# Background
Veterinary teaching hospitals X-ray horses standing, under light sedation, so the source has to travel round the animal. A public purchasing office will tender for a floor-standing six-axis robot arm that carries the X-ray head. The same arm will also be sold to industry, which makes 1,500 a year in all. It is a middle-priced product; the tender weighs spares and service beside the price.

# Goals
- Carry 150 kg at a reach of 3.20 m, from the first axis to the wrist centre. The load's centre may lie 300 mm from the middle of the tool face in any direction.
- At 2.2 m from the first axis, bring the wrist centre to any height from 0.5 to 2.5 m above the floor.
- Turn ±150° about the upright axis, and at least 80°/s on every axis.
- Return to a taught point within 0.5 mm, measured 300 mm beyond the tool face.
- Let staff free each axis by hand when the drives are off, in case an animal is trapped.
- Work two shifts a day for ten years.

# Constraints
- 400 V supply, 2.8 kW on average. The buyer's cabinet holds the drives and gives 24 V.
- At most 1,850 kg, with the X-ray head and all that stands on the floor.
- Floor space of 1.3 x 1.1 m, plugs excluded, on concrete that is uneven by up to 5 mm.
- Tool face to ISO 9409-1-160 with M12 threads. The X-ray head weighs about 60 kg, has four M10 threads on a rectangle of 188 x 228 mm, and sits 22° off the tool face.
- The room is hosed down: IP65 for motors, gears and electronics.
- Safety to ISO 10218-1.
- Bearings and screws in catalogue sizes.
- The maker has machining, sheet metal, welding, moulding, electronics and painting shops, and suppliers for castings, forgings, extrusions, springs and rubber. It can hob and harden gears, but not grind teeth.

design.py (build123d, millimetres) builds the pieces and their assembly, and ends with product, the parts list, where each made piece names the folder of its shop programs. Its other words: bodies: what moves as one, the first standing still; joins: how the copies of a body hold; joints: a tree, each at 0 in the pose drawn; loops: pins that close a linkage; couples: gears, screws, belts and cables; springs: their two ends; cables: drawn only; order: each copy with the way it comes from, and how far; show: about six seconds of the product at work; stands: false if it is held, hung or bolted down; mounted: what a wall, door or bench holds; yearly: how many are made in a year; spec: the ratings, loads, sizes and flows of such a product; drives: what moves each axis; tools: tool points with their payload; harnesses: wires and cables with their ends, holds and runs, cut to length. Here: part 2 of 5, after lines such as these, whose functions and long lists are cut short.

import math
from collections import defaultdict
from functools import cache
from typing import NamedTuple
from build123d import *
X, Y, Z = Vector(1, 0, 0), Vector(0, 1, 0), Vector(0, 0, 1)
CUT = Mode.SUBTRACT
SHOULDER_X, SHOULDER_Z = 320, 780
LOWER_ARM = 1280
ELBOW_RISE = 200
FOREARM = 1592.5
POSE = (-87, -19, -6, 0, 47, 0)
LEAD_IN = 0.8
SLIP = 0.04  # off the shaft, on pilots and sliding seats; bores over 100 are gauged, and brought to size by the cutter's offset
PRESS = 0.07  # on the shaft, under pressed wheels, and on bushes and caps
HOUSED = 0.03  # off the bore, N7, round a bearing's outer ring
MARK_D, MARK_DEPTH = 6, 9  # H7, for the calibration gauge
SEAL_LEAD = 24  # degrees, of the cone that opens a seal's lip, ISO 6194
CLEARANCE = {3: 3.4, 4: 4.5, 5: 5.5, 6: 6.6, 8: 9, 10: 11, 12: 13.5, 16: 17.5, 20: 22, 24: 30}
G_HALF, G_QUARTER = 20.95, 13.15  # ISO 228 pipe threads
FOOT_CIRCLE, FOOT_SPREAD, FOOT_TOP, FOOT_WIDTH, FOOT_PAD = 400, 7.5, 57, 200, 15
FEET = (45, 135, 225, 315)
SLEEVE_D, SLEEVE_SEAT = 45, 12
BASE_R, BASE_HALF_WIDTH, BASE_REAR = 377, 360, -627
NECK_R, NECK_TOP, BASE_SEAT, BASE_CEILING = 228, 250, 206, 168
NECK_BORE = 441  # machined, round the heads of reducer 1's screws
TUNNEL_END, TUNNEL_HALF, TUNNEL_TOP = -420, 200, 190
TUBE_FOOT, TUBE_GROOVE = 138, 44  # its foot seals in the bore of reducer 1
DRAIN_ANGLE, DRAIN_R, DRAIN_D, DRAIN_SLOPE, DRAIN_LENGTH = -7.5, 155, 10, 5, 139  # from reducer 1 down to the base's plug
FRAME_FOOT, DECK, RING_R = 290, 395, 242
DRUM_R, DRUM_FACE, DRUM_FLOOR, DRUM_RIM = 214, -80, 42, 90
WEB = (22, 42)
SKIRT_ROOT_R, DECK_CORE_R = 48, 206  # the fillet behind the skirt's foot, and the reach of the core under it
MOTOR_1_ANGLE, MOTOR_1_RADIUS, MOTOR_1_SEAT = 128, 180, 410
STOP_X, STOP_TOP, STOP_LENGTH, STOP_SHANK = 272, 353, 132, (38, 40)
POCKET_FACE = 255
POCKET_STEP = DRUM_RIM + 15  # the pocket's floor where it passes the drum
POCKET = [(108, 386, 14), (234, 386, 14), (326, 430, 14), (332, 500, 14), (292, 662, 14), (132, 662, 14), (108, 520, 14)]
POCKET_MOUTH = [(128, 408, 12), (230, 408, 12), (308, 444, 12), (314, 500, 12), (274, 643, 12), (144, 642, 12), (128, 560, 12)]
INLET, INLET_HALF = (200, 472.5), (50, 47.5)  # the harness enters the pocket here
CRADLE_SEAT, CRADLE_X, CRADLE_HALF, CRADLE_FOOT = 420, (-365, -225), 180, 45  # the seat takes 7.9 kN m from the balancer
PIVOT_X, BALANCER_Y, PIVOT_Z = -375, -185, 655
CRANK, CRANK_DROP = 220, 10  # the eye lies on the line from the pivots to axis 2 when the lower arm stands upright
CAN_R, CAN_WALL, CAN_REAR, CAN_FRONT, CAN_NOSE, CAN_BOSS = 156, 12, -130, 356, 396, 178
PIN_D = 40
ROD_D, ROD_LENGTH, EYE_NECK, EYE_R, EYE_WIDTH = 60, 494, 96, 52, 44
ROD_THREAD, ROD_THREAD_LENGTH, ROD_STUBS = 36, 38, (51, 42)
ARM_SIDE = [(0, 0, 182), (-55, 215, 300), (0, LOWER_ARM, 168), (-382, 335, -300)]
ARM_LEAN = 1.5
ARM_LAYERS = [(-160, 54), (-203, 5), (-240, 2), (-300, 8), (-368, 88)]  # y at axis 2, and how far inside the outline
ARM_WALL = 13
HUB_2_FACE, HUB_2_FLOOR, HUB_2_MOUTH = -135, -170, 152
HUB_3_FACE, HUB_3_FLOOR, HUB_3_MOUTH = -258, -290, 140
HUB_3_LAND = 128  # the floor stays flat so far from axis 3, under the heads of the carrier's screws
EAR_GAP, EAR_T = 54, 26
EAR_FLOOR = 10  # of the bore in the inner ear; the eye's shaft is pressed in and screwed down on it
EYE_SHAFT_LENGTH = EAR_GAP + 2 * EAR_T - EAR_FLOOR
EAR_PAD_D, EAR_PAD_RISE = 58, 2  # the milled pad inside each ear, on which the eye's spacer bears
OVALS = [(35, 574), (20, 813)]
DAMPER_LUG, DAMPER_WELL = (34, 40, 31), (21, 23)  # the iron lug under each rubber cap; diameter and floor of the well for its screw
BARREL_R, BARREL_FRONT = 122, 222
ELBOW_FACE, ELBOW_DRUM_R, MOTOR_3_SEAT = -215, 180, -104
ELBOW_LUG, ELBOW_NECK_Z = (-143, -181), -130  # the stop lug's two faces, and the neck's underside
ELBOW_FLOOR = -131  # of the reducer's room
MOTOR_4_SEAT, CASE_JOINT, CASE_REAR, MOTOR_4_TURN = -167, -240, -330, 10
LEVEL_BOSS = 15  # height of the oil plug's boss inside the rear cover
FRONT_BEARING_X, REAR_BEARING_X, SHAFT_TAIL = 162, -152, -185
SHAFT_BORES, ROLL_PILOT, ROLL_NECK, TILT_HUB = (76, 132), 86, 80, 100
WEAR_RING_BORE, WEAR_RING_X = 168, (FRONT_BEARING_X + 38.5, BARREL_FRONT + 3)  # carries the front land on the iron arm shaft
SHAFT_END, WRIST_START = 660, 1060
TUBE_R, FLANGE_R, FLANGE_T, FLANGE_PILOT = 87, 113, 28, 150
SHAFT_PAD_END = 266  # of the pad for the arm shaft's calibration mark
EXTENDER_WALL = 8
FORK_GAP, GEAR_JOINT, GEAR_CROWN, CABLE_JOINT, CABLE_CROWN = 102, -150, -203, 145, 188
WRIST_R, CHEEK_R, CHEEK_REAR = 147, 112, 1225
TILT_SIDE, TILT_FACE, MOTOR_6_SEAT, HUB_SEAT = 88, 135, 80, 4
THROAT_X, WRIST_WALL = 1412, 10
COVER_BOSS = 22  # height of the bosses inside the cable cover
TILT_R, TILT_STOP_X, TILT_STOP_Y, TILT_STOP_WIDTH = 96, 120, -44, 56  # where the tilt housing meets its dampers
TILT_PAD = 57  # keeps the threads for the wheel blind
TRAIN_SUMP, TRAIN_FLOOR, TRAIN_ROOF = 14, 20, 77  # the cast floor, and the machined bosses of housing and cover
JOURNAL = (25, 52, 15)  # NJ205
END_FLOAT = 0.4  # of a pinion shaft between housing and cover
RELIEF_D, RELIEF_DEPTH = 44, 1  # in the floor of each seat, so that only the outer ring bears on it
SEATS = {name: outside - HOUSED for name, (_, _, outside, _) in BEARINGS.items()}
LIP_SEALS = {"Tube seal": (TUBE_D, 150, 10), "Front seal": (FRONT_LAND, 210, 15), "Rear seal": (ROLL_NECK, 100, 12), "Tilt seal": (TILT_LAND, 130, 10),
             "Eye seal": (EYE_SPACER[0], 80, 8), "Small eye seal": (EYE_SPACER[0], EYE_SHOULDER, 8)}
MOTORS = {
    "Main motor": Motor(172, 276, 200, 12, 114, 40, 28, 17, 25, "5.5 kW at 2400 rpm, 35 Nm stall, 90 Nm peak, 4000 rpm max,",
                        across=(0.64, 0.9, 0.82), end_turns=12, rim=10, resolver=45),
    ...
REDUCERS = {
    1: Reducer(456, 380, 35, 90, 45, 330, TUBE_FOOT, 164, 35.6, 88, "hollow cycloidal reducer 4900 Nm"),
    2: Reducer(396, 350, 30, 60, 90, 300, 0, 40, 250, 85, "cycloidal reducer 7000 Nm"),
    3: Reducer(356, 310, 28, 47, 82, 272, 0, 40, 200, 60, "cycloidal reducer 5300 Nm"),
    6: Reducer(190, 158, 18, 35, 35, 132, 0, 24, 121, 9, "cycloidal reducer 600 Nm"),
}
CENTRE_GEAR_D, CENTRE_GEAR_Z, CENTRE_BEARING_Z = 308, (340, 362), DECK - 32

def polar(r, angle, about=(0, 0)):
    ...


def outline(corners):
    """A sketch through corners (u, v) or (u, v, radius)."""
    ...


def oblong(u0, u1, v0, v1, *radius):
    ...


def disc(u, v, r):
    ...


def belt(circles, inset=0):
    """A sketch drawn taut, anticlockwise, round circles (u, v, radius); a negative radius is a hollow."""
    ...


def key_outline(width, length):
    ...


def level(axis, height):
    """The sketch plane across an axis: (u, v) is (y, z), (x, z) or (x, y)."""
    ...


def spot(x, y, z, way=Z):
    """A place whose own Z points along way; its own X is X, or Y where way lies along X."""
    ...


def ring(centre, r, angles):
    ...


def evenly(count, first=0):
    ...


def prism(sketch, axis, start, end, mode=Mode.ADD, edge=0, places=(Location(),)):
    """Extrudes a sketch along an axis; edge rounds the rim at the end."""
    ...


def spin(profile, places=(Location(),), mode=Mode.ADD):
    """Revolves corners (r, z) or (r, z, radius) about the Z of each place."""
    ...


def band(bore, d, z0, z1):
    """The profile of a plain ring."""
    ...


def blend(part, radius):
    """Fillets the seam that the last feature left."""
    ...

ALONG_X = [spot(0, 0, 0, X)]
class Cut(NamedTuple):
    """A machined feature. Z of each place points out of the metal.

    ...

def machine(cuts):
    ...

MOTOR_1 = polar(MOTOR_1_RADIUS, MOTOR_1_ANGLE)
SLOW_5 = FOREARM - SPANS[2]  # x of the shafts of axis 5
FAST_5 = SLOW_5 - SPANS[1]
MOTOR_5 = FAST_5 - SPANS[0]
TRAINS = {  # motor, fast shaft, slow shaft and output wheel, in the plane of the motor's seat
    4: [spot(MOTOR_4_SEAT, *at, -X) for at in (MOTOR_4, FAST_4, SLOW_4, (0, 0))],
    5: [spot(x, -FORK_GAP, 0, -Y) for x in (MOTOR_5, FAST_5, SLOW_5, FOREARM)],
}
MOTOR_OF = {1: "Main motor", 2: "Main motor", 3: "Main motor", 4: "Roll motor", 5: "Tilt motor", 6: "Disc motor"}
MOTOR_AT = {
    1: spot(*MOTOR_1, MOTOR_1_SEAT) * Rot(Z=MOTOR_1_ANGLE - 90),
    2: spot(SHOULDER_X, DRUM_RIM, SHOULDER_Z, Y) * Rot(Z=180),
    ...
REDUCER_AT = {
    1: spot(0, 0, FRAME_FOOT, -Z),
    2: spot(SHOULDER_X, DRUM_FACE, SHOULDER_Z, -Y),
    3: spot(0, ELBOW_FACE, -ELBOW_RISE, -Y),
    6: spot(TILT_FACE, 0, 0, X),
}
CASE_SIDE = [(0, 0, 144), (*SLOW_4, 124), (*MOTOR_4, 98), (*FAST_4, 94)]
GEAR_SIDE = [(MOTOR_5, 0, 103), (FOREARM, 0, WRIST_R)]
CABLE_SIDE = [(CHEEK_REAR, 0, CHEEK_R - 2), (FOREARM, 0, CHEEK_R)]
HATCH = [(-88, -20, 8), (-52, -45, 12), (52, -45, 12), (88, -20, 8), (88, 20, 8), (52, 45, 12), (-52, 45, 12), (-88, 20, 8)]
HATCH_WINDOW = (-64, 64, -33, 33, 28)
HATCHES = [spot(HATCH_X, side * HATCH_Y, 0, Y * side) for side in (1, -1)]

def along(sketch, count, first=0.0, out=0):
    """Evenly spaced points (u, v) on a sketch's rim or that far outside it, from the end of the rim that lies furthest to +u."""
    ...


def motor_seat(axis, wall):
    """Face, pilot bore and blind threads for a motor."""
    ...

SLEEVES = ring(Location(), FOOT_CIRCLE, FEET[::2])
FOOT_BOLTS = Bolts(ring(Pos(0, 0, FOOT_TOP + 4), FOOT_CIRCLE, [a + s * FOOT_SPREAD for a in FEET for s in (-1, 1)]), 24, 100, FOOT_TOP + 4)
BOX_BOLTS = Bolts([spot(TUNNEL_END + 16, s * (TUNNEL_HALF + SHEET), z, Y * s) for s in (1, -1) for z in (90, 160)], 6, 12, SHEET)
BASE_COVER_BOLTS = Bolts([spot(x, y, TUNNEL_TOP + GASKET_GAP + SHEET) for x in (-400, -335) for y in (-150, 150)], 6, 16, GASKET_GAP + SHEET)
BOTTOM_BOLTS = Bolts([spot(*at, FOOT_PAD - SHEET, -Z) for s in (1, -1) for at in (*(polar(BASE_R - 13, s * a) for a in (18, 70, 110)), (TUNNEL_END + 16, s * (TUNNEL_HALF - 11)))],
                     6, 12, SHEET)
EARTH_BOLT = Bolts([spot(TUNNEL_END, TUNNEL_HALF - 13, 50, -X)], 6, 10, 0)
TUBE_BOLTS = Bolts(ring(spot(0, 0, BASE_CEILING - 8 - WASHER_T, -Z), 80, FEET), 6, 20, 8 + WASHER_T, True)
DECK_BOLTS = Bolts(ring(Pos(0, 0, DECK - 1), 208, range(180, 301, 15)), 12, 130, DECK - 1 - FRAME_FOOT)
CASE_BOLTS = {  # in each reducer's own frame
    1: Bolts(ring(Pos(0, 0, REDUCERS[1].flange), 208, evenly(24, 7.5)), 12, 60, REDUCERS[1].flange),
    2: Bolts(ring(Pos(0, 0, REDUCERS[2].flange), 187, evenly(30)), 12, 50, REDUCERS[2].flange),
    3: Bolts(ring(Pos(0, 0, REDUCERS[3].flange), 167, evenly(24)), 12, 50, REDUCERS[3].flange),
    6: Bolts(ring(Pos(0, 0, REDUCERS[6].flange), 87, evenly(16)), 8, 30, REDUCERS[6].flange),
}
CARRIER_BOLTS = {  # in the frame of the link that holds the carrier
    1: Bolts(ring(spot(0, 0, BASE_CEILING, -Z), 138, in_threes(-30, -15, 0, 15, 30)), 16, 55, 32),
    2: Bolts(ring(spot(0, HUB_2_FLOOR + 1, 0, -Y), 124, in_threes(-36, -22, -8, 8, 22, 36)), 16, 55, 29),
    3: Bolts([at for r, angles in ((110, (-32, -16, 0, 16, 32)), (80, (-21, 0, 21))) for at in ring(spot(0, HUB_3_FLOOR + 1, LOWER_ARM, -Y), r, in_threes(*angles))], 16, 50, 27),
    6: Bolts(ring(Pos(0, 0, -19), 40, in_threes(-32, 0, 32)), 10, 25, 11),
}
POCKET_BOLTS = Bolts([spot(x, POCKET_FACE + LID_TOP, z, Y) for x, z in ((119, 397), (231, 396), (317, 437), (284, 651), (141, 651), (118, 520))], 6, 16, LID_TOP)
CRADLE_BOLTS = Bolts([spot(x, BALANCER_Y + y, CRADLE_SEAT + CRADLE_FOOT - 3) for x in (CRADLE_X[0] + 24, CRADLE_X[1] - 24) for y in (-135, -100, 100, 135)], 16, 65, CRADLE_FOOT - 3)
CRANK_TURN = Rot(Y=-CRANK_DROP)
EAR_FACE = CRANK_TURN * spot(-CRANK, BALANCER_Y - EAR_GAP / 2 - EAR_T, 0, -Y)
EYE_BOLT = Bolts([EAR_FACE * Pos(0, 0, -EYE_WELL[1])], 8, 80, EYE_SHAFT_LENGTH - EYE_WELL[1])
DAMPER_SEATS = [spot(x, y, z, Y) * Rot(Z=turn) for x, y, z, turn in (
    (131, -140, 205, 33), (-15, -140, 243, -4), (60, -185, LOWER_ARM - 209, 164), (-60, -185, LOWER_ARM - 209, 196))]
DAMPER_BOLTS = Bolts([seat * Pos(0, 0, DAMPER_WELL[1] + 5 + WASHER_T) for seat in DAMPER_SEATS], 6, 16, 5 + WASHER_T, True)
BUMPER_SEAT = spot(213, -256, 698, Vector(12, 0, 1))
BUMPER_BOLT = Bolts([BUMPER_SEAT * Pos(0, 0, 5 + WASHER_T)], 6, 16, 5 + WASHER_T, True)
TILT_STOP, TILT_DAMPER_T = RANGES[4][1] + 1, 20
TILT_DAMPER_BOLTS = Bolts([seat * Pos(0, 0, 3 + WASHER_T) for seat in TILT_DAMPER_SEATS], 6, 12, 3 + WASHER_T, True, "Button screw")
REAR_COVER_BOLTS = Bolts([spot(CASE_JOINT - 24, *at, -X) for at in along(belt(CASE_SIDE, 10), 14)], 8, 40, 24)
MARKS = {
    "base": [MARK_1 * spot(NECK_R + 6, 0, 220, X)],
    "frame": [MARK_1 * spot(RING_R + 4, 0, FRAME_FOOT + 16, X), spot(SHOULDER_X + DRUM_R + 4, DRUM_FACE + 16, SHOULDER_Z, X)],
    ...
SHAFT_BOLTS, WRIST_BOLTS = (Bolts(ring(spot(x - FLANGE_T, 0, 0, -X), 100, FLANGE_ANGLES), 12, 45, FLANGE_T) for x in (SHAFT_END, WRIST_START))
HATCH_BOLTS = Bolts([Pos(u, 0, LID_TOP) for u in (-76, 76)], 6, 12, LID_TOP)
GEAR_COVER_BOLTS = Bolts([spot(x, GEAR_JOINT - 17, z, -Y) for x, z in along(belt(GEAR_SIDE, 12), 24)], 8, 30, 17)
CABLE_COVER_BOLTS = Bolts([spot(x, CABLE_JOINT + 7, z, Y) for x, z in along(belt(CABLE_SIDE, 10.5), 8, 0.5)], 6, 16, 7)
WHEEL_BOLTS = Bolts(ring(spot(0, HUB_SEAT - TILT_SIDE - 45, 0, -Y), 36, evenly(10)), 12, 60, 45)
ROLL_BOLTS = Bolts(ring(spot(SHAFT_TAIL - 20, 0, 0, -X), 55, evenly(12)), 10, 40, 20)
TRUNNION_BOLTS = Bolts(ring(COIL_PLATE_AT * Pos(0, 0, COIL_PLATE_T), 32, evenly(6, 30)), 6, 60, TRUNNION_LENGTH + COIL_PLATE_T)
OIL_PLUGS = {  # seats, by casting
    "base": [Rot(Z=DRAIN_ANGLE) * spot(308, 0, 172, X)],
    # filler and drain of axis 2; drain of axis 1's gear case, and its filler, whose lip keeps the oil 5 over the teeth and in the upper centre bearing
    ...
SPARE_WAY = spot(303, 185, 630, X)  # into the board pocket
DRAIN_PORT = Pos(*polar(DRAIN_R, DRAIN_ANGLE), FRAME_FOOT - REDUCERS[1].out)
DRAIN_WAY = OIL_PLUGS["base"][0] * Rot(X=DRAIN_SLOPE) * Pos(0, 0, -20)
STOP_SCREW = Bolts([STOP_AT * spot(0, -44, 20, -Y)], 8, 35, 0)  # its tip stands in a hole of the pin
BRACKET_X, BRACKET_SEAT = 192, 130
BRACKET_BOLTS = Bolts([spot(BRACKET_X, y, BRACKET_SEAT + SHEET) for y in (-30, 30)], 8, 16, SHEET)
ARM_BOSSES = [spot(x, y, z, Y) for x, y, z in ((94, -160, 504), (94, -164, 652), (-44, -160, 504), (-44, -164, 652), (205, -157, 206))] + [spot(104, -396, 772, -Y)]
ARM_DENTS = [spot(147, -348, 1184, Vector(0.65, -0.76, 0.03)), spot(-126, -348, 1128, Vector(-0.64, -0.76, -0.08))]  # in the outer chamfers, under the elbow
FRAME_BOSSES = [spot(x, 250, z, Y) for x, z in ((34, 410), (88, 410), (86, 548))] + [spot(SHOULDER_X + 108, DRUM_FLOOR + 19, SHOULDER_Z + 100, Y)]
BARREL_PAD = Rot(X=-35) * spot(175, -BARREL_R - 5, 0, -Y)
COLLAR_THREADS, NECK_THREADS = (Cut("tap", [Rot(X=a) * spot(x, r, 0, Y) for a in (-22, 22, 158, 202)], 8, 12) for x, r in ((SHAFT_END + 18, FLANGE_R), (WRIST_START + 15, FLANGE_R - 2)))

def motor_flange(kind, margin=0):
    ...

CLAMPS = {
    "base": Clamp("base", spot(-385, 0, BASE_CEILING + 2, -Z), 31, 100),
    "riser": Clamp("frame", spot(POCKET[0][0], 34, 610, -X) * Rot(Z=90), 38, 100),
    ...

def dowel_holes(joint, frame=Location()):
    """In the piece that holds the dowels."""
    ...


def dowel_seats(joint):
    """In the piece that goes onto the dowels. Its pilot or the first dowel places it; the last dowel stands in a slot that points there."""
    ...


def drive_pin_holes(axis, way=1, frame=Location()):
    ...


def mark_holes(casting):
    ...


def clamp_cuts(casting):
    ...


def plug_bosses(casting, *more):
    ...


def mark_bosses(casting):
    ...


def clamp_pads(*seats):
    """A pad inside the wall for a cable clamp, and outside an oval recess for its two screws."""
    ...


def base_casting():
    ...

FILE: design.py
def base_cuts():
    bolt_seats = [p * Pos(0, 0, -4) for p in FOOT_BOLTS.places]
    return [
        Cut("face", [spot(0, 0, 0, -Z), spot(0, 0, BASE_CEILING, -Z), spot(0, 0, BASE_SEAT), spot(-400, 0, TUNNEL_TOP)]),
        Cut("bore", [p * Rot(X=180) for p in SLEEVES], SLEEVE_D, SLEEVE_SEAT + 1),
        Cut("bore", [spot(0, 0, BASE_CEILING, -Z)], TUBE_FOOT, 40),
        Cut("bore", [spot(0, 0, BASE_SEAT)], REDUCERS[1].carrier, BASE_SEAT - FRAME_FOOT + REDUCERS[1].out),
        Cut("bore", [spot(0, 0, NECK_TOP)], NECK_BORE, 12), *dowel_seats(1), mark_holes("base"), BOTTOM_BOLTS.tapped(), Cut("tap", [spot(0, -BASE_HALF_WIDTH, 45, -Y)], 8, 12),
        Cut("spot", bolt_seats, 48, 3), Cut("bore", [p * Pos(0, 0, -FOOT_TOP) * Rot(X=180) for p in bolt_seats], CLEARANCE[24], FOOT_TOP + 2),
        Cut("drill", [Rot(Z=a) * Pos(*at, FOOT_TOP + 1) for a in FEET for at in ((452, -18), (474, 12))], 14, FOOT_TOP - FOOT_PAD + 2),
        Cut("drill", ring(Pos(0, 0, FOOT_TOP + 1), FOOT_CIRCLE, FEET), 18, FOOT_TOP + 2),
        CARRIER_BOLTS[1].clear(), TUBE_BOLTS.tapped(), BOX_BOLTS.tapped(), BASE_COVER_BOLTS.tapped(), Cut("tap", OIL_PLUGS["base"], G_HALF, 18),
        Cut("drill", [DRAIN_WAY], DRAIN_D, DRAIN_LENGTH), Cut("drill", [DRAIN_PORT], DRAIN_D, 14), EARTH_BOLT.tapped(), *clamp_cuts("base"),
    ]


def make_base():
    with BuildPart() as part:
        add(base_casting())
        machine(base_cuts())
        spin([(0, 0), (DRAIN_D / 2, 0), (0, -0.3 * DRAIN_D)], [DRAIN_WAY * Pos(0, 0, -DRAIN_LENGTH)], CUT)  # the drill's point
    return part.part


def frame_column():
    """The sloping column between deck and drum: a web with a skirt in front, pocketed from both sides."""
    with BuildPart() as part:
        loft([level(Z, z) * outline([(rear, right, 20), (front, right, 20), (front + bow, left, 20), (rear, left, 20)]) for z, rear, front, bow, right, left in (
            (326, 110, 214, 0, -115, 105), (422, 110, 305, 26, -195, 140), (648, 112, 500, -8, -130, DRUM_RIM - 2), (SHOULDER_Z, 112, 505, 0, -110, DRUM_RIM - 4))], ruled=True)
        loft([level(Z, z) * disc(x, 0, r) for z, x, r in ((STOP_TOP + 14, STOP_X, 38), (490, 345, 20))])  # the stop pin's boss runs out up the skirt
        prism(oblong(0, 262, DECK - 5, 900, SKIRT_ROOT_R), Y, -300, WEB[0], CUT, edge=10)
        prism(oblong(250, 295, 440, 640, 6), Y, -300, -122, CUT)  # the lower arm's ears swing here
        prism(outline([(282, 425, 6), (470, 640, 6), (282, 640, 6)]), Y, -300, WEB[0], CUT, edge=5)
        prism(outline([(290, 408, 6), (466, 642, 6), (290, 642, 6)]), Y, 300, WEB[1], CUT, edge=5)
    return part.part


def frame_outrigger():
    """Flares out of the ring, at the ring's full depth, to carry the balancer's cradle."""
    (rear, front), outer, inner = CRADLE_X, BALANCER_Y - CRADLE_HALF, BALANCER_Y + CRADLE_HALF
    foot_line = [(170, -150), (40, -232), (-100, -222), (-160, -180), (-205, -120), (-232, 10), (-170, 110), (100, 0)]
    rim_line = [(275, -178), (70, -272), (-120, -292), (front, outer - 4), (rear - 4, outer - 4), (rear - 4, inner + 4), (-190, 120), (100, 20)]
    ramp_lines = ((DECK - 4, [(front - 40, outer + 2), (front, outer + 2), (-120, -280), (-135, -190), (front + 6, -70), (front - 40, -70)]),
                  (CRADLE_SEAT - 4, [(front - 40, outer + 14), (front - 14, outer + 14), (front + 2, outer + 40), (front + 4, -190), (front - 8, -90), (front - 40, -90)]))
    bay = outline([(rear + 22, CRADLE_SEAT + 30), (rear + 22, 388, 16), (front - 14, 342, 30), (-170, 342, 15), (-170, DECK - 20, 15), (front - 26, DECK - 20, 20), (front - 26, CRADLE_SEAT + 30)])
    with BuildPart() as part:
        loft([level(Z, z) * outline([(*p, 24) for p in line]) for z, line in ((FRAME_FOOT + 4, foot_line), (DECK - 15, rim_line), (DECK - 2, rim_line))], ruled=True)
        prism(oblong(rear, front, outer, inner, 24), Z, DECK - 8, CRADLE_SEAT)
        loft([level(Z, z) * outline([(*p, 10) for p in line]) for z, line in ramp_lines], ruled=True)
        prism(outline([(-115, DECK + 5), (-60, 338, 16), (14, 340, 60), (225, DECK + 5)]), Y, -400, -100, CUT)  # the rim dips beside the ring
        for side in (1, -1):  # a bay between the two beams that the cradle's screws go into
            prism(bay, Y, BALANCER_Y, BALANCER_Y + side * 68, CUT, edge=14)
    return part.part


def outrigger_core():
    """Runs round the ring from the bay, and leaves the outrigger's root a closed box."""
    with BuildPart() as part:
        revolve(Rot(Z=178) * (Plane.XZ * outline([(RING_R - 8, 322, 10), (320, DECK - 20, 9), (RING_R - 8, DECK - 20, 14)])), Axis.Z, 62)
        fillet([edge for end in part.faces().filter_by(GeomType.PLANE) - part.faces().filter_by(Plane.XY) for edge in end.edges()], 8)
    return part.part


def inlet(margin=0):
    u, v = (half + margin for half in INLET_HALF)
    return oblong(-u, u, -v, v, 30 + margin)


@cache
def frame_casting():
    drum = [spot(SHOULDER_X, 0, SHOULDER_Z, Y)]
    with BuildPart() as part:
        add(frame_column())
        spin([(0, FRAME_FOOT), (RING_R, FRAME_FOOT), (RING_R, DECK, 4), (0, DECK)])
        prism(belt([(-10, 60, 110), (30, 202, 63), (*MOTOR_1, 88)]), Z, FRAME_FOOT + 3, DECK - 6, edge=10)  # gear case of axis 1
        prism(motor_flange("Main motor", 3), Z, DECK - 22 - MOTOR_1_SEAT, 0, places=[MOTOR_AT[1]])
        add(frame_outrigger())
        spin([(0, STOP_TOP), (40, STOP_TOP), (44, 400, 20), (30, 440), (0, 440)], [Pos(STOP_X, 0)])
        spin([(0, 0), (9, 0), (11, -10), (0, -10)], STOP_SCREW.places)
        prism(outline(POCKET), Y, WEB[0], POCKET_FACE)
        prism(outline([(8, DECK - 12), (120, DECK - 12), (120, 560), (132, 650), (118, 650)]), Y, 222, 240)  # rear rib
        # drum of axis 2, with its rim, motor boss, lifting lug and the lugs that the dampers meet
        spin([(0, DRUM_FACE), (DRUM_R, DRUM_FACE), (DRUM_R - 1, -14, 12), (200, 4, 12), (192, DRUM_RIM - 1, 6), (0, DRUM_RIM - 1)], drum)
        prism(outline([(290, 980), (385, 970), (376, 1014, 6), (300, 1018, 6)]), Y, -40, 4, edge=4)
        prism(outline([(440, 600), (516, 612, 5), (522, 640, 5), (470, 680)]), Y, -70, -134, edge=4)
        prism(outline([(460, -72), (514, -72), (466, 20), (460, 20)]), Z, 614, 632)
        prism(outline([(440, 570), (506, 626, 6), (524, 730), (440, 730)]), Y, -74, -16, edge=3)
        prism(outline([(296, WEB[0]), (470, WEB[0]), (470, 84), (400, 92, 60), (296, 165)]), Z, 604, 616)  # shelf from the skirt to the board pocket
        prism(outline([(125, 760), (125, 832), (66, 842, 5), (62, 800, 5)]), Y, -10, -128, edge=4)
        spin([(121, DRUM_RIM + 5), (126, DRUM_FLOOR, 8), (172, DRUM_FLOOR, 8), (178, DRUM_RIM + 5)], drum, CUT)
        spin([(0, DRUM_FLOOR), (122, DRUM_FLOOR), (120, DRUM_RIM), (0, DRUM_RIM)], drum)
        spin(band(0, 2 * DRUM_R + 2, -300, DRUM_FACE), drum, CUT)
        plug_bosses("frame", SPARE_WAY)
        mark_bosses("frame")
        spin([(0, 0), (10, 0, 2), (11.5, -20), (0, -20)], [*FRAME_BOSSES, CLAMPS["riser"].seat])
        # rooms for the reducers, the centre gear and the boards
        spin([(0, DRUM_FACE + 20), (177, DRUM_FACE + 20), (177, -46, 6), (188, -36, 8), (182, 26, 8), (92, 26, 8), (80, DRUM_RIM - 20, 8), (0, DRUM_RIM - 20)], drum, CUT)
        prism(belt([(0, 0, 193), (28, 196, 50), (*MOTOR_1, 68)]), Z, FRAME_FOOT + 16, DECK - 22, CUT, edge=6)
        spin([(193, FRAME_FOOT + 10), (226, FRAME_FOOT + 10), (222, FRAME_FOOT + 42, 4), (193, FRAME_FOOT + 42)])  # keeps the threads of reducer 1's screws blind
        spin([(0, CENTRE_BEARING_Z), (106, CENTRE_BEARING_Z, 2), (109, DECK - 20), (0, DECK - 20)])
        add(Solid.revolve(Plane.XZ * oblong(170, DECK_CORE_R, 334, DECK - 24, 10), 100, Axis.Z).rotate(Axis.Z, -50), mode=CUT)
        add(outrigger_core(), mode=CUT)
        prism(outline([*POCKET_MOUTH[:4], (290, 580, 12), (222, 604, 12), (180, 642, 12), *POCKET_MOUTH[5:]]), Y, POCKET_FACE, WEB[1], CUT)
        prism(outline([(140, 520, 12), (304, 520, 12), (274, 643, 12), (150, 643, 12)]), Y, POCKET_FACE, POCKET_STEP, CUT)
        prism(Pos(INLET) * inlet(), Y, 0, 60, CUT)
    return part.part


def frame_cuts():
    stop = spot(STOP_X, 0, STOP_TOP, -Z)
    return [
        Cut("face", [REDUCER_AT[1], stop, spot(CRADLE_X[0], BALANCER_Y, CRADLE_SEAT), REDUCER_AT[2], spot(200, POCKET_FACE, 500, Y)]),
        Cut("bore", [REDUCER_AT[1]], REDUCERS[1].body, 17), Cut("bore", [REDUCER_AT[2]], REDUCERS[2].body, 21),
        Cut("bore", [spot(0, 0, CENTRE_BEARING_Z, -Z)], SEATS["Centre bearing"], 20), Cut("bore", [spot(0, 0, DECK - 12, -Z)], 174, 1.5),
        Cut("bore", [spot(0, 0, DECK - 10.5, -Z)], LIP_SEALS["Tube seal"][1], 12),
        Cut("bore", [stop], STOP_SHANK[0], STOP_SHANK[1] + 2), STOP_SCREW.tapped(30),
        *motor_seat(1, MOTOR_1_SEAT - DECK + 22), *motor_seat(2, 20),
        DECK_BOLTS.sunk(4), DECK_BOLTS.clear(), CASE_BOLTS[1].on(REDUCER_AT[1]).tapped(), CASE_BOLTS[2].on(REDUCER_AT[2]).tapped(),
        POCKET_BOLTS.tapped(), CRADLE_BOLTS.tapped(), Cut("tap", [spot(358, 4, 1000, Y)], 12, 24), Cut("tap", [*OIL_PLUGS["frame"], SPARE_WAY], G_HALF, 34),
        Cut("tap", FRAME_BOSSES, 8, 12), dowel_holes("cradle"), mark_holes("frame"), *clamp_cuts("frame"),
    ]


def make_frame():
    with BuildPart() as part:
        add(frame_casting())
        machine(frame_cuts())
    return part.part


def arm_body(wall=0):
    """The lower arm's eight-sided beam, or with a wall the room in it."""
    shifts = (-wall, -wall * 0.4, 0, wall * 0.4, wall)
    with BuildPart() as part:
        loft([level(Y, y + shift) * belt(ARM_SIDE, inset + (wall if 0 < k < 4 else wall * 0.4))
              for k, ((y, inset), shift) in enumerate(zip(ARM_LAYERS, shifts))], ruled=True)
        creases = part.edges().filter_by(lambda e: e.bounding_box().size.Y < 0.1 and abs(e.center().Y - ARM_LAYERS[2][0]) > 1)
        fillet(creases, 16 - wall / 2)
    return Rot(X=ARM_LEAN) * part.part


def eye_slot(wall=0):
    """The slot between the ears, in which the balancer's eye swings; with a wall, the iron that lines it as well."""
    gap, beyond = EAR_GAP / 2 + EAR_PAD_RISE + wall, math.degrees(wall / (CRANK - EYE_R))
    return Solid.revolve(Plane.XY * oblong(-300, EYE_R + 4 - CRANK + wall, BALANCER_Y - gap, BALANCER_Y + gap, 4 + wall), 150 + beyond, Axis.Y).rotate(Axis.Y, -120)


def damper_lug():
    with BuildPart() as part:
        with BuildSketch(Plane.XY.offset(-2)):
            RectangleRounded(*DAMPER_LUG[:2], 5)
        extrude(amount=DAMPER_LUG[2] + 2, taper=3)
    return part.part


@cache
def lower_arm_casting():
    hub_2, hub_3 = [spot(0, 0, 0, Y)], [spot(0, 0, LOWER_ARM, Y)]
    with BuildPart() as room:
        add(arm_body(ARM_WALL))
        prism(outline([(HUB_2_FLOOR - 6, 20), (-300, 20), (-385, 225), (-410, 1100), (-340, LOWER_ARM - 20), (HUB_3_FLOOR - 6, LOWER_ARM - 20),
                       (HUB_3_FLOOR - 2, LOWER_ARM - HUB_3_LAND), (HUB_3_FLOOR + 14, 1090), (-215, 1068), (-200, 1020), (-150, 220)]), X, -300, 300, Mode.INTERSECT)
        add(eye_slot(ARM_WALL), mode=CUT)
    with BuildPart() as part:
        add(arm_body())
        prism(belt(ARM_SIDE), Y, ARM_LAYERS[2][0] + 6, ARM_LAYERS[2][0] - 6, places=[Rot(X=ARM_LEAN)])  # bead on the parting
        spin([(0, HUB_2_FACE), (170, HUB_2_FACE), (174, -205), (0, -205)], hub_2)
        prism(belt([(-CRANK, 0, 46), (-90, 0, 86)]), Y, BALANCER_Y + EAR_GAP / 2 + EAR_T, EAR_FACE.position.Y, places=[CRANK_TURN])  # the balancer's ears
        spin(band(0, 350, HUB_2_FACE, -100), hub_2, CUT)
        add(eye_slot(), mode=CUT)
        spin(band(0, EAR_PAD_D, -EAR_PAD_RISE - 1, 0), [CRANK_TURN * spot(-CRANK, BALANCER_Y - side * EAR_GAP / 2, 0, Y * side) for side in (1, -1)])
        # the outer side slopes away at both hubs; the elbow's drum turns in a recess
        prism(outline([(-222, -200), (-420, 235), (-500, 235), (-500, -200)]), X, -300, 300, CUT)
        prism(outline([(-302, LOWER_ARM + 180), (-425, 1100), (-520, 1100), (-520, LOWER_ARM + 180)]), X, -300, 300, CUT)
        spin([(0, HUB_3_FACE - 3), (186, HUB_3_FACE - 3, 4), (188, -150), (0, -150)], hub_3, CUT)
        prism(outline([(-200, 1160), (200, 1188), (200, LOWER_ARM), (-200, LOWER_ARM)]), Y, HUB_3_FACE - 3, -150, CUT)  # blunt ends of the recess's wall
        spin([(0, HUB_3_FACE), (148, HUB_3_FACE), (150, HUB_3_FLOOR), (0, HUB_3_FLOOR)], hub_3)
        # pads for dampers, bumper, clamps and a user's equipment
        prism(oblong(-30, 30, -26, 30, 8), Z, -50, -1, edge=3, places=DAMPER_SEATS)
        add([seat * damper_lug() for seat in DAMPER_SEATS])
        prism(outline([(-20, -3), (-80, -30), (-80, -46), (-20, -46)]), X, -18, 18, places=DAMPER_SEATS[:2])
        mark_bosses("lower arm")
        spin([(0, 0), (30, 0), (32, -12), (0, -12)], [BUMPER_SEAT])
        spin([(0, 0), (10, 0, 3), (16, -34), (0, -34)], ARM_BOSSES)
        add(room.part, mode=CUT)
        for hub, floor, mouth in ((hub_2, HUB_2_FLOOR, HUB_2_MOUTH), (hub_3, HUB_3_FLOOR, HUB_3_MOUTH)):
            spin([(0, floor), (mouth - 4, floor, 8), (mouth + 4, -480), (0, -480)], hub, CUT)
        clamp_pads(CLAMPS["arm low"].seat, CLAMPS["arm high"].seat)
        prism(oblong(-12, 12, -27, 27, 6), Z, 12, -4, CUT, edge=2, places=ARM_DENTS)
        for x, z in OVALS:
            prism(oblong(x - 30, x + 30, z - 46, z + 46, 29), Y, -150, -240, CUT)
    return part.part

def lower_arm_cuts():
    hub_2, hub_3 = spot(0, HUB_2_FACE, 0, Y), spot(0, HUB_3_FACE, LOWER_ARM, Y)
    return [
        Cut("face", [hub_2, hub_3]),
        Cut("bore", [hub_2], REDUCERS[2].carrier, HUB_2_FACE - DRUM_FACE + REDUCERS[2].out),
        Cut("bore", [hub_3], REDUCERS[3].carrier, HUB_3_FACE - ELBOW_FACE + REDUCERS[3].out),
        Cut("bore", [EAR_FACE], PIN_D - HOUSED, EYE_SHAFT_LENGTH), Cut("fork", [EAR_FACE * Pos(0, 0, -EAR_T)], EAR_PAD_D, EAR_GAP),
        Cut("tap", [EAR_FACE * spot(0, 0, -EYE_SHAFT_LENGTH - EAR_FLOOR, -Z)], EYE_BOLT.size, EAR_FLOOR + 3),
        *(cut for axis in (2, 3) for cut in (CARRIER_BOLTS[axis].sunk(3), CARRIER_BOLTS[axis].clear(), *dowel_seats(axis))),
        Cut("spot", [seat * Pos(0, 0, DAMPER_WELL[1]) for seat in DAMPER_SEATS], DAMPER_WELL[0], 9), DAMPER_BOLTS.tapped(), BUMPER_BOLT.tapped(), Cut("tap", ARM_BOSSES, 8, 12),
        mark_holes("lower arm"), *clamp_cuts("lower arm"),
    ]


def make_lower_arm():
    with BuildPart() as part:
        add(lower_arm_casting())
        machine(lower_arm_cuts())
    return part.part


def train_bosses(axis, output_r):
    """On a gear room's floor: round the motor's threads and the three bearing seats."""
    for at, r in zip(TRAINS[axis], (MOTORS[MOTOR_OF[axis]].circle / 2 + 10, 38, 38, output_r)):
        spin(band(0, 2 * r, TRAIN_SUMP - 1, TRAIN_FLOOR), [at])


def seat_floors(axis):
    """On a gear room's dry side, flush with the motor's seat: a boss under each pinion shaft's bearing."""
    spin([(0, 0), (30, 0), (34, 4), (0, 4)], TRAINS[axis][1:3])


@cache
def elbow_housing_casting():
    drum = [spot(0, 0, -ELBOW_RISE, Y)]
    with BuildPart() as room:  # round the arm shaft and in the neck
        spin([(0, REAR_BEARING_X - 5), (87, REAR_BEARING_X - 5), (87, REAR_BEARING_X + 12), (108, REAR_BEARING_X + 28, 8), (108, FRONT_BEARING_X - 24, 8),
              (96, FRONT_BEARING_X - 12), (96, FRONT_BEARING_X + 5), (0, FRONT_BEARING_X + 5)], ALONG_X)
        prism(outline([(-60, 70), (-132, -18, 10), (-132, -96), (-60, -96)]), X, -118, 118)
        spin([(0, -250), (ELBOW_DRUM_R - 8, -250), (ELBOW_DRUM_R - 8, MOTOR_3_SEAT + 12, 30), (0, MOTOR_3_SEAT + 12)], drum, CUT)
        prism(oblong(-105, 105, -200, -98, 10), Y, -200, 200, CUT)
    with BuildPart() as part:
        prism(belt(CASE_SIDE), X, CASE_JOINT, MOTOR_4_SEAT - 3, edge=10)
        spin([(0, -200), (BARREL_R, -200), (BARREL_R, BARREL_FRONT - 4), (BARREL_R - 4, BARREL_FRONT), (0, BARREL_FRONT)], [Rot(Y=90)])
        blend(part, 10)
        prism(motor_flange("Roll motor", 1), Z, -14, 0, places=[MOTOR_AT[4]])
        # drum of axis 3, the neck that ties it to the barrel, and a gusset on each side of motor 3
        spin([(0, ELBOW_FACE), (ELBOW_DRUM_R, ELBOW_FACE), (ELBOW_DRUM_R - 3, -140, 14), (160, -118, 14), (122, -115), (120, MOTOR_3_SEAT), (0, MOTOR_3_SEAT)], drum)
        loft([level(Y, y) * outline([(-half, ELBOW_NECK_Z, 10), (half, ELBOW_NECK_Z, 10), (half - 25, top, 40), (25 - half, top, 40)])
              for y, half, top in ((-145, 150, -14), (-108, 162, 58), (-60, 165, 95))], ruled=True)
        gusset = outline([(-135, -40), (-135, -325), (-112, -325, 10), (-60, -190, 60), (60, -100), (0, -40)])
        for x in (102, -124):
            prism(gusset, X, x, x + 22)
        prism(outline([polar(170, 5), (*polar(226, 5), 8), (*polar(224, 35), 40), (*polar(236, 65), 8), polar(170, 65)]), Y, *ELBOW_LUG, edge=5, places=[Pos(0, 0, -ELBOW_RISE)])  # meets the dampers
        prism(oblong(BRACKET_X - 22, BRACKET_X + 22, -45, 45, 8), Z, 100, BRACKET_SEAT)
        prism(oblong(BARREL_FRONT - 40, BARREL_FRONT - 5, 5, 55, 5), Z, -100, -136, edge=3)  # calibration mark
        mark_bosses("elbow")
        plug_bosses("elbow")
        prism(oblong(-26, 26, -24, 24, 6), Z, -12, 0, edge=2, places=[BARREL_PAD])
        spin([(0, 0), (12, 0, 2), (15, -12), (0, -12)], [CLAMPS["case"].seat])
        prism(outline([(-96, -150), (96, -150), (92, -110, 16), (-92, -110, 16)]), Y, MOTOR_3_SEAT, 150, CUT)  # scallop over motor 3
        # rooms for shaft, gears and reducer
        add(room.part, mode=CUT)
        prism(belt(CASE_SIDE, 20), X, CASE_JOINT, MOTOR_4_SEAT - TRAIN_SUMP, CUT, edge=3)
        train_bosses(4, 112)
        seat_floors(4)
        spin([(0, ELBOW_FACE + 20), (156, ELBOW_FACE + 20), (157, ELBOW_FLOOR, 10), (0, ELBOW_FLOOR)], drum, CUT)
    return part.part


def journal_seats(axis, height, way):
    return [place * Pos(0, 0, height) * Rot(X=90 - 90 * way) for place in TRAINS[axis][1:3]]


def train_seats(axis, way=1):
    """Faced bosses and their bores: in the housing, or with way -1 in its cover."""
    seats, depth = journal_seats(axis, TRAIN_FLOOR if way > 0 else TRAIN_ROOF, way), JOURNAL[2] + END_FLOAT * (way < 0)
    return [Cut("face", seats[:1]), Cut("bore", seats, SEATS["Gear bearing"], depth),
            Cut("spot", [at * Pos(0, 0, -depth - RELIEF_DEPTH) for at in seats], RELIEF_D, RELIEF_DEPTH), *([dowel_holes(axis)] if way > 0 else dowel_seats(axis))]


def elbow_housing_cuts():
    front, floor = spot(BARREL_FRONT, 0, 0, X), MOTOR_4_SEAT - TRAIN_FLOOR
    return [
        Cut("face", [spot(CASE_JOINT, 0, 0, -X), front, REDUCER_AT[3], spot(BRACKET_X, 0, BRACKET_SEAT)]),
        Cut("bore", [front], SEATS["Front bearing"], BARREL_FRONT - FRONT_BEARING_X), Cut("bore", [spot(floor, 0, 0, -X)], SEATS["Rear bearing"], REAR_BEARING_X - floor),
        *train_seats(4), Cut("bore", [REDUCER_AT[3]], REDUCERS[3].body, 21),
        *motor_seat(3, 28), *motor_seat(4, TRAIN_FLOOR), mark_holes("elbow"), Cut("tap", ring(BARREL_PAD, 20, FEET), 6, 10),
        CASE_BOLTS[3].on(REDUCER_AT[3]).tapped(), REAR_COVER_BOLTS.tapped(), BRACKET_BOLTS.tapped(), Cut("tap", OIL_PLUGS["elbow"], G_HALF, 39),
        *clamp_cuts("elbow"),
    ]


def make_elbow_housing():
    with BuildPart() as part:
        add(elbow_housing_casting())
        machine(elbow_housing_cuts())
    return part.part


@cache
def rear_cover_casting():
    roof = MOTOR_4_SEAT - TRAIN_ROOF
    with BuildPart() as room:
        loft([level(X, x) * belt(CASE_SIDE, inset) for x, inset in ((CASE_JOINT + 1, 22), (CASE_REAR + 30, 28), (CASE_REAR + 8, 40))], ruled=True)
        spin([(0, 0), (37, 0), (39, -110), (0, -110)], journal_seats(4, TRAIN_ROOF, -1), CUT)
        spin([(0, 0), (14, 0), (12, -LEVEL_BOSS, 2), (0, -LEVEL_BOSS)], OIL_PLUGS["rear cover"], CUT)
        spin([(0, roof), (59, roof), (78, CASE_REAR), (0, CASE_REAR)], ALONG_X, CUT)
    with BuildPart() as part:
        loft([level(X, x) * belt(CASE_SIDE, inset) for x, inset in ((CASE_JOINT, 0), (CASE_REAR + 26, 7), (CASE_REAR, 32))], ruled=True)
        fillet(part.edges().filter_by(lambda e: e.bounding_box().size.X < 0.1 and e.center().X < CASE_JOINT - 1), 12)
        spin([(0, 0), (18, 0, 0.5), (20, 70), (0, 70)], [spot(CASE_JOINT - REAR_COVER_BOLTS.grip - 2, *at, -X) for at in along(belt(CASE_SIDE, 10), 14, out=8)], CUT)
        add(room.part, mode=CUT)
        spin([(0, -5), (20, -5), (18, -76, 8), (0, -76)], journal_seats(4, TRAIN_ROOF, -1), CUT)
        spin([(0, roof - 5), (44, roof - 5), (44, roof - 20), (55, roof - 28), (68, CASE_REAR + 4), (72, CASE_REAR), (0, CASE_REAR)], ALONG_X, CUT)  # the harness enters the dry, open arm shaft here
    return part.part


def rear_cover_cuts():
    seal = spot(MOTOR_4_SEAT - TRAIN_ROOF, 0, 0, X)
    return [Cut("face", [spot(CASE_JOINT, 0, 0, X)]), Cut("bore", [seal], 100, 12), *train_seats(4, -1),
            Cut("spot", REAR_COVER_BOLTS.places, 17, 3), REAR_COVER_BOLTS.clear(), Cut("tap", OIL_PLUGS["rear cover"], G_QUARTER, 18)]


def make_rear_cover():
    with BuildPart() as part:
        add(rear_cover_casting())
        machine(rear_cover_cuts())
    return part.part


def stepped(start, *steps):
    """The outside of a turned piece from its end at start: each (diameter, to) with a lead-in where it begins."""
    way, points = math.copysign(LEAD_IN, steps[0][1] - start), []
    for d, end in steps:
        points += [(d / 2 - LEAD_IN, start), (d / 2, start + way), (d / 2, end)]
        start = end
    return points


def seal_land(d, entry, start, end):
    """A lip seal's land, behind a cone that begins at start with the diameter entry."""
    cone = round((d - entry) / 2 / math.tan(math.radians(SEAL_LEAD)), 1)
    return [(entry / 2, start), (d / 2, start + math.copysign(cone, end - start)), (d / 2, end)]


TAIL_R, THROAT_R = (d / 2 for d in SHAFT_BORES)
# two bearing seats, m6, with the body between them, and the wear ring's seat
SHAFT_SEATS = stepped(SHAFT_TAIL, (140.03, REAR_BEARING_X + 4), (144, FRONT_BEARING_X - 2), (150.03, FRONT_BEARING_X + 38), (WEAR_RING_BORE + PRESS, WEAR_RING_X[1]))


@cache
def arm_shaft_casting():
    with BuildPart() as part:
        spin([(0, SHAFT_TAIL), *SHAFT_SEATS, (113, BARREL_FRONT + 3), (113, 252, 6), (96, 282, 30), (94, 508, 20), (TUBE_R + 1, 528, 20), (TUBE_R + 1, SHAFT_END - FLANGE_T, 1.5),
              (FLANGE_R, SHAFT_END - FLANGE_T, 2), (FLANGE_R, SHAFT_END), (0, SHAFT_END)], ALONG_X)
        prism(outline(HATCH), Z, -40, 0, places=HATCHES)
        prism(oblong(BARREL_FRONT + 14, SHAFT_PAD_END, 10, 50, 5), Z, -90, -132, edge=3)  # calibration mark
        mark_bosses("arm shaft")
        spin([(0, SHAFT_TAIL), (TAIL_R, SHAFT_TAIL), (TAIL_R, -150, 20), (60, -120, 20), (61, 205, 20), (92, 250, 15), (84, 285, 20), (83, 502, 20), (78, 524, 20), (78, 590, 20), (THROAT_R, SHAFT_END - 20, 20), (THROAT_R, SHAFT_END), (0, SHAFT_END)], ALONG_X, CUT)
        prism(oblong(*HATCH_WINDOW), Z, -50, 1, CUT, places=HATCHES)
        clamp_pads(*(Rot(X=a) * CLAMPS["shaft"].seat for a in evenly(2)))
    return part.part


def arm_shaft_cuts():
    return [Cut("face", HATCHES), *(HATCH_BOLTS.on(hatch).tapped() for hatch in HATCHES), SHAFT_BOLTS.clear(),
            Cut("bore", [spot(SHAFT_END, 0, 0, X)], FLANGE_PILOT, 6), Cut("bore", [spot(SHAFT_TAIL, 0, 0, -X)], ROLL_PILOT, 6),
            ROLL_BOLTS.tapped(), drive_pin_holes(4), dowel_holes("extender"), mark_holes("arm shaft"), *clamp_cuts("arm shaft")]


def make_arm_shaft():
    with BuildPart() as part:
        add(arm_shaft_casting())
        machine(arm_shaft_cuts())
    return part.part


EXTENDER = [(THROAT_R, SHAFT_END - 5), *stepped(SHAFT_END - 5, (FLANGE_PILOT - SLIP, SHAFT_END)), (FLANGE_R, SHAFT_END), (FLANGE_R, SHAFT_END + 36, 8), (TUBE_R, SHAFT_END + 50, 12),
            (TUBE_R, WRIST_START - FLANGE_T, 2), (FLANGE_R - 2, WRIST_START - FLANGE_T, 3), (FLANGE_R - 2, WRIST_START),
            *stepped(WRIST_START + 5, (FLANGE_PILOT - SLIP, WRIST_START))[::-1], (THROAT_R, WRIST_START + 5), (THROAT_R, WRIST_START - 25, 10),
            (TUBE_R - EXTENDER_WALL, WRIST_START - 50, 10), (TUBE_R - EXTENDER_WALL, SHAFT_END + 45, 10), (THROAT_R, SHAFT_END + 20, 10)]


@cache
def extender_casting():
    with BuildPart() as part:
        spin(EXTENDER, ALONG_X)
        prism(oblong(-24, 24, -14, 14, 6), Z, -12, 0, places=[CLAMPS["extender"].seat])
        add(Solid.revolve(Plane.XY * oblong(SHAFT_END + 75, SHAFT_END + 155, -TUBE_R - 2, -TUBE_R + 2), 44, Axis.X).rotate(Axis.X, -22))  # the foundry's number pad
    return part.part


def extender_cuts():
    return [WRIST_BOLTS.clear(), SHAFT_BOLTS.tapped(), *dowel_seats("extender"), dowel_holes("wrist"), COLLAR_THREADS, *clamp_cuts("extender")]


def make_extender():
    with BuildPart() as part:
        add(extender_casting())
        machine(extender_cuts())
    return part.part


WRIST_SIDES = [(GEAR_JOINT, GEAR_SIDE), (-80, [(1215, 0, 112), (FOREARM, 0, WRIST_R - 2)]), (60, [(1205, 0, 116), (FOREARM, 0, 126)]), (CABLE_JOINT, CABLE_SIDE)]


@cache
def wrist_housing_casting():
    bay_rear, bay_front, cheek = WRIST_START + 42, THROAT_X - WRIST_WALL, FORK_GAP + WRIST_WALL
    with BuildPart() as bay:  # round motor 5
        loft([level(Y, y) * belt(side, WRIST_WALL) for y, side in WRIST_SIDES])
        prism(outline([(bay_rear + 8, -150), (1261, -150), (bay_front, -33, 20), (bay_front, 33, 20), (1261, 150), (bay_rear + 8, 150)]), Y, -FORK_GAP - 2, cheek + 8, Mode.INTERSECT)
    with BuildPart() as part:
        loft([level(Y, y) * belt(side) for y, side in WRIST_SIDES])
        spin([(0, WRIST_START), (FLANGE_R - 2, WRIST_START), (FLANGE_R - 1, 1215), (0, 1215)], ALONG_X)
        # the fork's throat leaves the tilt housing its swing; a wedge in it carries the two dampers
        prism(outline([(1800, -200), (1800, 200), (1290, 200), (1325, 110, 30), (THROAT_X, 38, 30), (THROAT_X, -38, 30), (1325, -110, 30), (1290, -200)]), Y, -FORK_GAP, FORK_GAP, CUT)
        apex = FOREARM - (TILT_R + TILT_DAMPER_T) / math.sin(math.radians(TILT_STOP))
        prism(outline([(apex, 0, 3), polar(61, TILT_STOP, (apex, 0)), (1390, 46), (1390, -46), polar(61, -TILT_STOP, (apex, 0))]), Y, -FORK_GAP, TILT_STOP_Y + TILT_STOP_WIDTH / 2 + 3)
        spin([(0, -FORK_GAP), (78, -FORK_GAP), (74, -TILT_SIDE - 3), (0, -TILT_SIDE - 3)], [spot(FOREARM, 0, 0, Y)])
        prism(belt([(-24, 3, 16), (0, 0, 8)]), Z, 1 - MARK_DEPTH, 0, places=MARKS["wrist"])  # calibration mark
        # gear room, motor bay, cable room and the way in from the extender
        prism(belt(GEAR_SIDE, 23), Y, GEAR_JOINT, -FORK_GAP - TRAIN_SUMP, CUT, edge=3)
        train_bosses(5, 86)
        add(bay.part, mode=CUT)
        prism(belt(CABLE_SIDE, 17), Y, CABLE_JOINT, cheek, CUT)
        spin(band(0, 134, FORK_GAP, FORK_GAP + 20), [spot(FOREARM, 0, 0, Y)])
        spin([(0, 0), (9, 0), (10, -12), (0, -12)], [CLAMPS["cheek"].seat])
        neck = FLANGE_R - 2 - WRIST_WALL
        spin([(0, WRIST_START), (THROAT_R, WRIST_START), (THROAT_R, WRIST_START + 16, 8), (neck, bay_rear, 8), (neck, 1200), (0, 1200)], ALONG_X, CUT)
        prism(motor_flange("Tilt motor", 1), Z, -5, 0, places=[MOTOR_AT[5]])
        seat_floors(5)
    return part.part


def wrist_housing_cuts():
    floor = -FORK_GAP - TRAIN_FLOOR
    return [
        Cut("face", [spot(FOREARM, GEAR_JOINT, 0, -Y), spot(FOREARM, CABLE_JOINT, 0, Y), spot(WRIST_START, 0, 0, -X)]),
        Cut("bore", [spot(FOREARM, floor, 0, -Y)], SEATS["Tilt bearing"], 20), Cut("bore", [spot(FOREARM, floor + 20, 0, -Y)], LIP_SEALS["Tilt seal"][1], 12),
        Cut("bore", [spot(FOREARM, FORK_GAP + 20, 0, Y)], SEATS["Trunnion bearing"], 16), Cut("bore", [spot(FOREARM, FORK_GAP + 4, 0, Y)], 96, 5),
        *train_seats(5), *motor_seat(5, TRAIN_FLOOR), *dowel_seats("wrist"), mark_holes("wrist"), TILT_DAMPER_BOLTS.tapped(), NECK_THREADS,
        Cut("bore", [spot(WRIST_START, 0, 0, -X)], FLANGE_PILOT, 6), GEAR_COVER_BOLTS.tapped(), CABLE_COVER_BOLTS.tapped(), WRIST_BOLTS.tapped(), *clamp_cuts("wrist"),
    ]


def make_wrist_housing():
    with BuildPart() as part:
        add(wrist_housing_casting())
        machine(wrist_housing_cuts())
    return part.part


@cache
def gear_cover_casting():
    roof = -FORK_GAP - TRAIN_ROOF
    with BuildPart() as room:  # with bosses for bearings, plugs and threads
        loft([level(Y, y) * belt(GEAR_SIDE, inset) for y, inset in ((GEAR_JOINT, 22), (roof + 2, 24), (roof - 15, 66))], ruled=True)
        for x, z, r, y in ((FAST_5, 0, 37, roof), (SLOW_5, 0, 37, roof), (1385, 42, 14, roof), (1545, -102, 16, roof + 4),
                           (1508, 40, 10, roof), (1508, -40, 10, roof), (FOREARM, 0, 68, roof - 8)):
            spin([(0, 0), (r, 0), (r + 2, -20), (0, -20)], [spot(x, y, z, Y)], CUT)
    with BuildPart() as part:
        loft([level(Y, y) * sketch for y, sketch in (
            (GEAR_JOINT, belt(GEAR_SIDE)), (GEAR_JOINT - 28, belt(GEAR_SIDE, 2)), (GEAR_CROWN, belt([(MOTOR_5 - 10, 0, 54), (FOREARM, 0, 76)])))], ruled=True)
        fillet(part.edges().filter_by(lambda e: e.bounding_box().size.Y < 0.1 and e.center().Y < GEAR_JOINT - 1), 8)
        spin([(0, 4), (15, 4, 2), (18, -8), (0, -8)], OIL_PLUGS["wrist"][1:])
        add(room.part, mode=CUT)
        for x, r, deep in ((FAST_5, 33, 2), (SLOW_5, 43, 2), (FOREARM, 66, 8)):  # sunk rounds over the three shafts
            spin([(0, 0), (r, 0), (r - deep / 2, -deep), (0, -deep)], [spot(x, GEAR_CROWN, 0, -Y)], CUT)
        for x, width, length, deep in ((MOTOR_5 - 9, 16, 44, 1), (SLOW_5, 22, 30, 3)):  # the foundry's two blank panels
            prism(key_outline(width, length), Z, -deep, 0, CUT, places=[spot(x, GEAR_CROWN, 0, -Y) * Rot(Z=90)])
    return part.part


def gear_cover_cuts():
    return [Cut("face", [spot(FOREARM, GEAR_JOINT, 0, Y)]), *train_seats(5, -1),
            GEAR_COVER_BOLTS.sunk(32), GEAR_COVER_BOLTS.clear(), Cut("spot", OIL_PLUGS["wrist"], 22, 14), Cut("tap", OIL_PLUGS["wrist"], G_QUARTER, 20),
            Cut("tap", [spot(1508, GEAR_CROWN, z, -Y) for z in (-40, 40)], 8, 12),
            Cut("ream", [at for x, r in ((FAST_5, 18), (SLOW_5, 20)) for at in ring(spot(x, GEAR_CROWN + 2, 0, -Y), r, (75, 255))], 5, 3)]


def make_gear_cover():
    with BuildPart() as part:
        add(gear_cover_casting())
        machine(gear_cover_cuts())
    return part.part


COVER_THREADS = [spot(1460, CABLE_CROWN, z, Y) for z in (-33, 33)]


@cache
def cable_cover_casting():
    with BuildPart() as part:
        loft([level(Y, y) * belt(CABLE_SIDE, inset) for y, inset in ((CABLE_JOINT, 0), (CABLE_JOINT + 14, 2), (CABLE_CROWN, 38))], ruled=True)
        fillet(part.edges().filter_by(lambda e: e.bounding_box().size.Y < 0.1 and e.center().Y > CABLE_JOINT + 1), 10)
        loft([level(Y, y) * belt(CABLE_SIDE, inset) for y, inset in ((CABLE_JOINT, 18), (CABLE_JOINT + 21, 19), (CABLE_CROWN - 5, 40))], ruled=True, mode=CUT)
        spin([(0, -2), (11, -2), (10, -COVER_BOSS, 3), (0, -COVER_BOSS)], COVER_THREADS)  # bosses keep these threads blind
    return part.part


def cable_cover_cuts():
    return [Cut("face", [spot(FOREARM, CABLE_JOINT, 0, -Y)]), CABLE_COVER_BOLTS.sunk(24), CABLE_COVER_BOLTS.clear(), Cut("tap", COVER_THREADS, 10, 13),
            Cut("ream", [Pos(28, 0) * at for at in COVER_THREADS], 5, 3)]


def make_cable_cover():
    with BuildPart() as part:
        add(cable_cover_casting())
        machine(cable_cover_cuts())
    return part.part


@cache
def tilt_housing_casting():
    with BuildPart() as part:
        spin([(0, -62), (78, -62, 4), (82, -30, 40), (82, 72, 15), (TILT_R, 98, 10), (TILT_R, TILT_FACE), (0, TILT_FACE)], ALONG_X)
        prism(oblong(TILT_STOP_X - 17, TILT_FACE - 2, -TILT_R, TILT_R, 2), Y, TILT_STOP_Y - TILT_STOP_WIDTH / 2, TILT_STOP_Y + TILT_STOP_WIDTH / 2)  # meets the dampers
        prism(disc(0, 0, 58), Y, -TILT_SIDE, TILT_SIDE)
        spin([(0, -62), (70, -62), (69, MOTOR_6_SEAT + 2, 2), (0, MOTOR_6_SEAT + 2)], ALONG_X, CUT)
        spin(band(0, 130, MOTOR_6_SEAT, MOTOR_6_SEAT + 4), ALONG_X)
        prism(disc(0, 0, 51), Y, -76, -TILT_PAD)
        spin([(0, 0), (11, 0, 1), (13, -10), (0, -10)], OIL_PLUGS["tilt"])
    return part.part


def tilt_housing_cuts():
    right, left = spot(0, -TILT_SIDE, 0, -Y), spot(0, TILT_SIDE, 0, Y)
    return [Cut("face", [REDUCER_AT[6], right, left]), Cut("bore", [REDUCER_AT[6]], REDUCERS[6].body, REDUCERS[6].back + 2), *motor_seat(6, 18),
            Cut("bore", [right], TILT_HUB, HUB_SEAT), Cut("bore", [left], 80, HUB_SEAT), Cut("bore", [left * Pos(0, 0, -HUB_SEAT)], 48, 22),
            CASE_BOLTS[6].on(REDUCER_AT[6]).tapped(), WHEEL_BOLTS.tapped(18), TRUNNION_BOLTS.tapped(), Cut("tap", OIL_PLUGS["tilt"], G_QUARTER, 23),
            drive_pin_holes(5), mark_holes("tilt")]


def make_tilt_housing():
    with BuildPart() as part:
        add(tilt_housing_casting())
        machine(tilt_housing_cuts())
    return part.part


# ================================================================ balancer
CAN_FLOOR = CAN_FRONT - CAN_WALL
EYE_AT = Vector(SHOULDER_X, BALANCER_Y, SHOULDER_Z) + Vector(-CRANK, 0, 0).rotate(Axis.Y, POSE[1] - CRANK_DROP)
EYE_REACH = EYE_AT - Vector(PIVOT_X, BALANCER_Y, PIVOT_Z)
PISTON_X = EYE_REACH.length - EYE_NECK - ROD_LENGTH
SPRING_FITTED = CAN_FLOOR - PISTON_X
ROD_ENDS = -ROD_STUBS[0], ROD_LENGTH + ROD_STUBS[1]
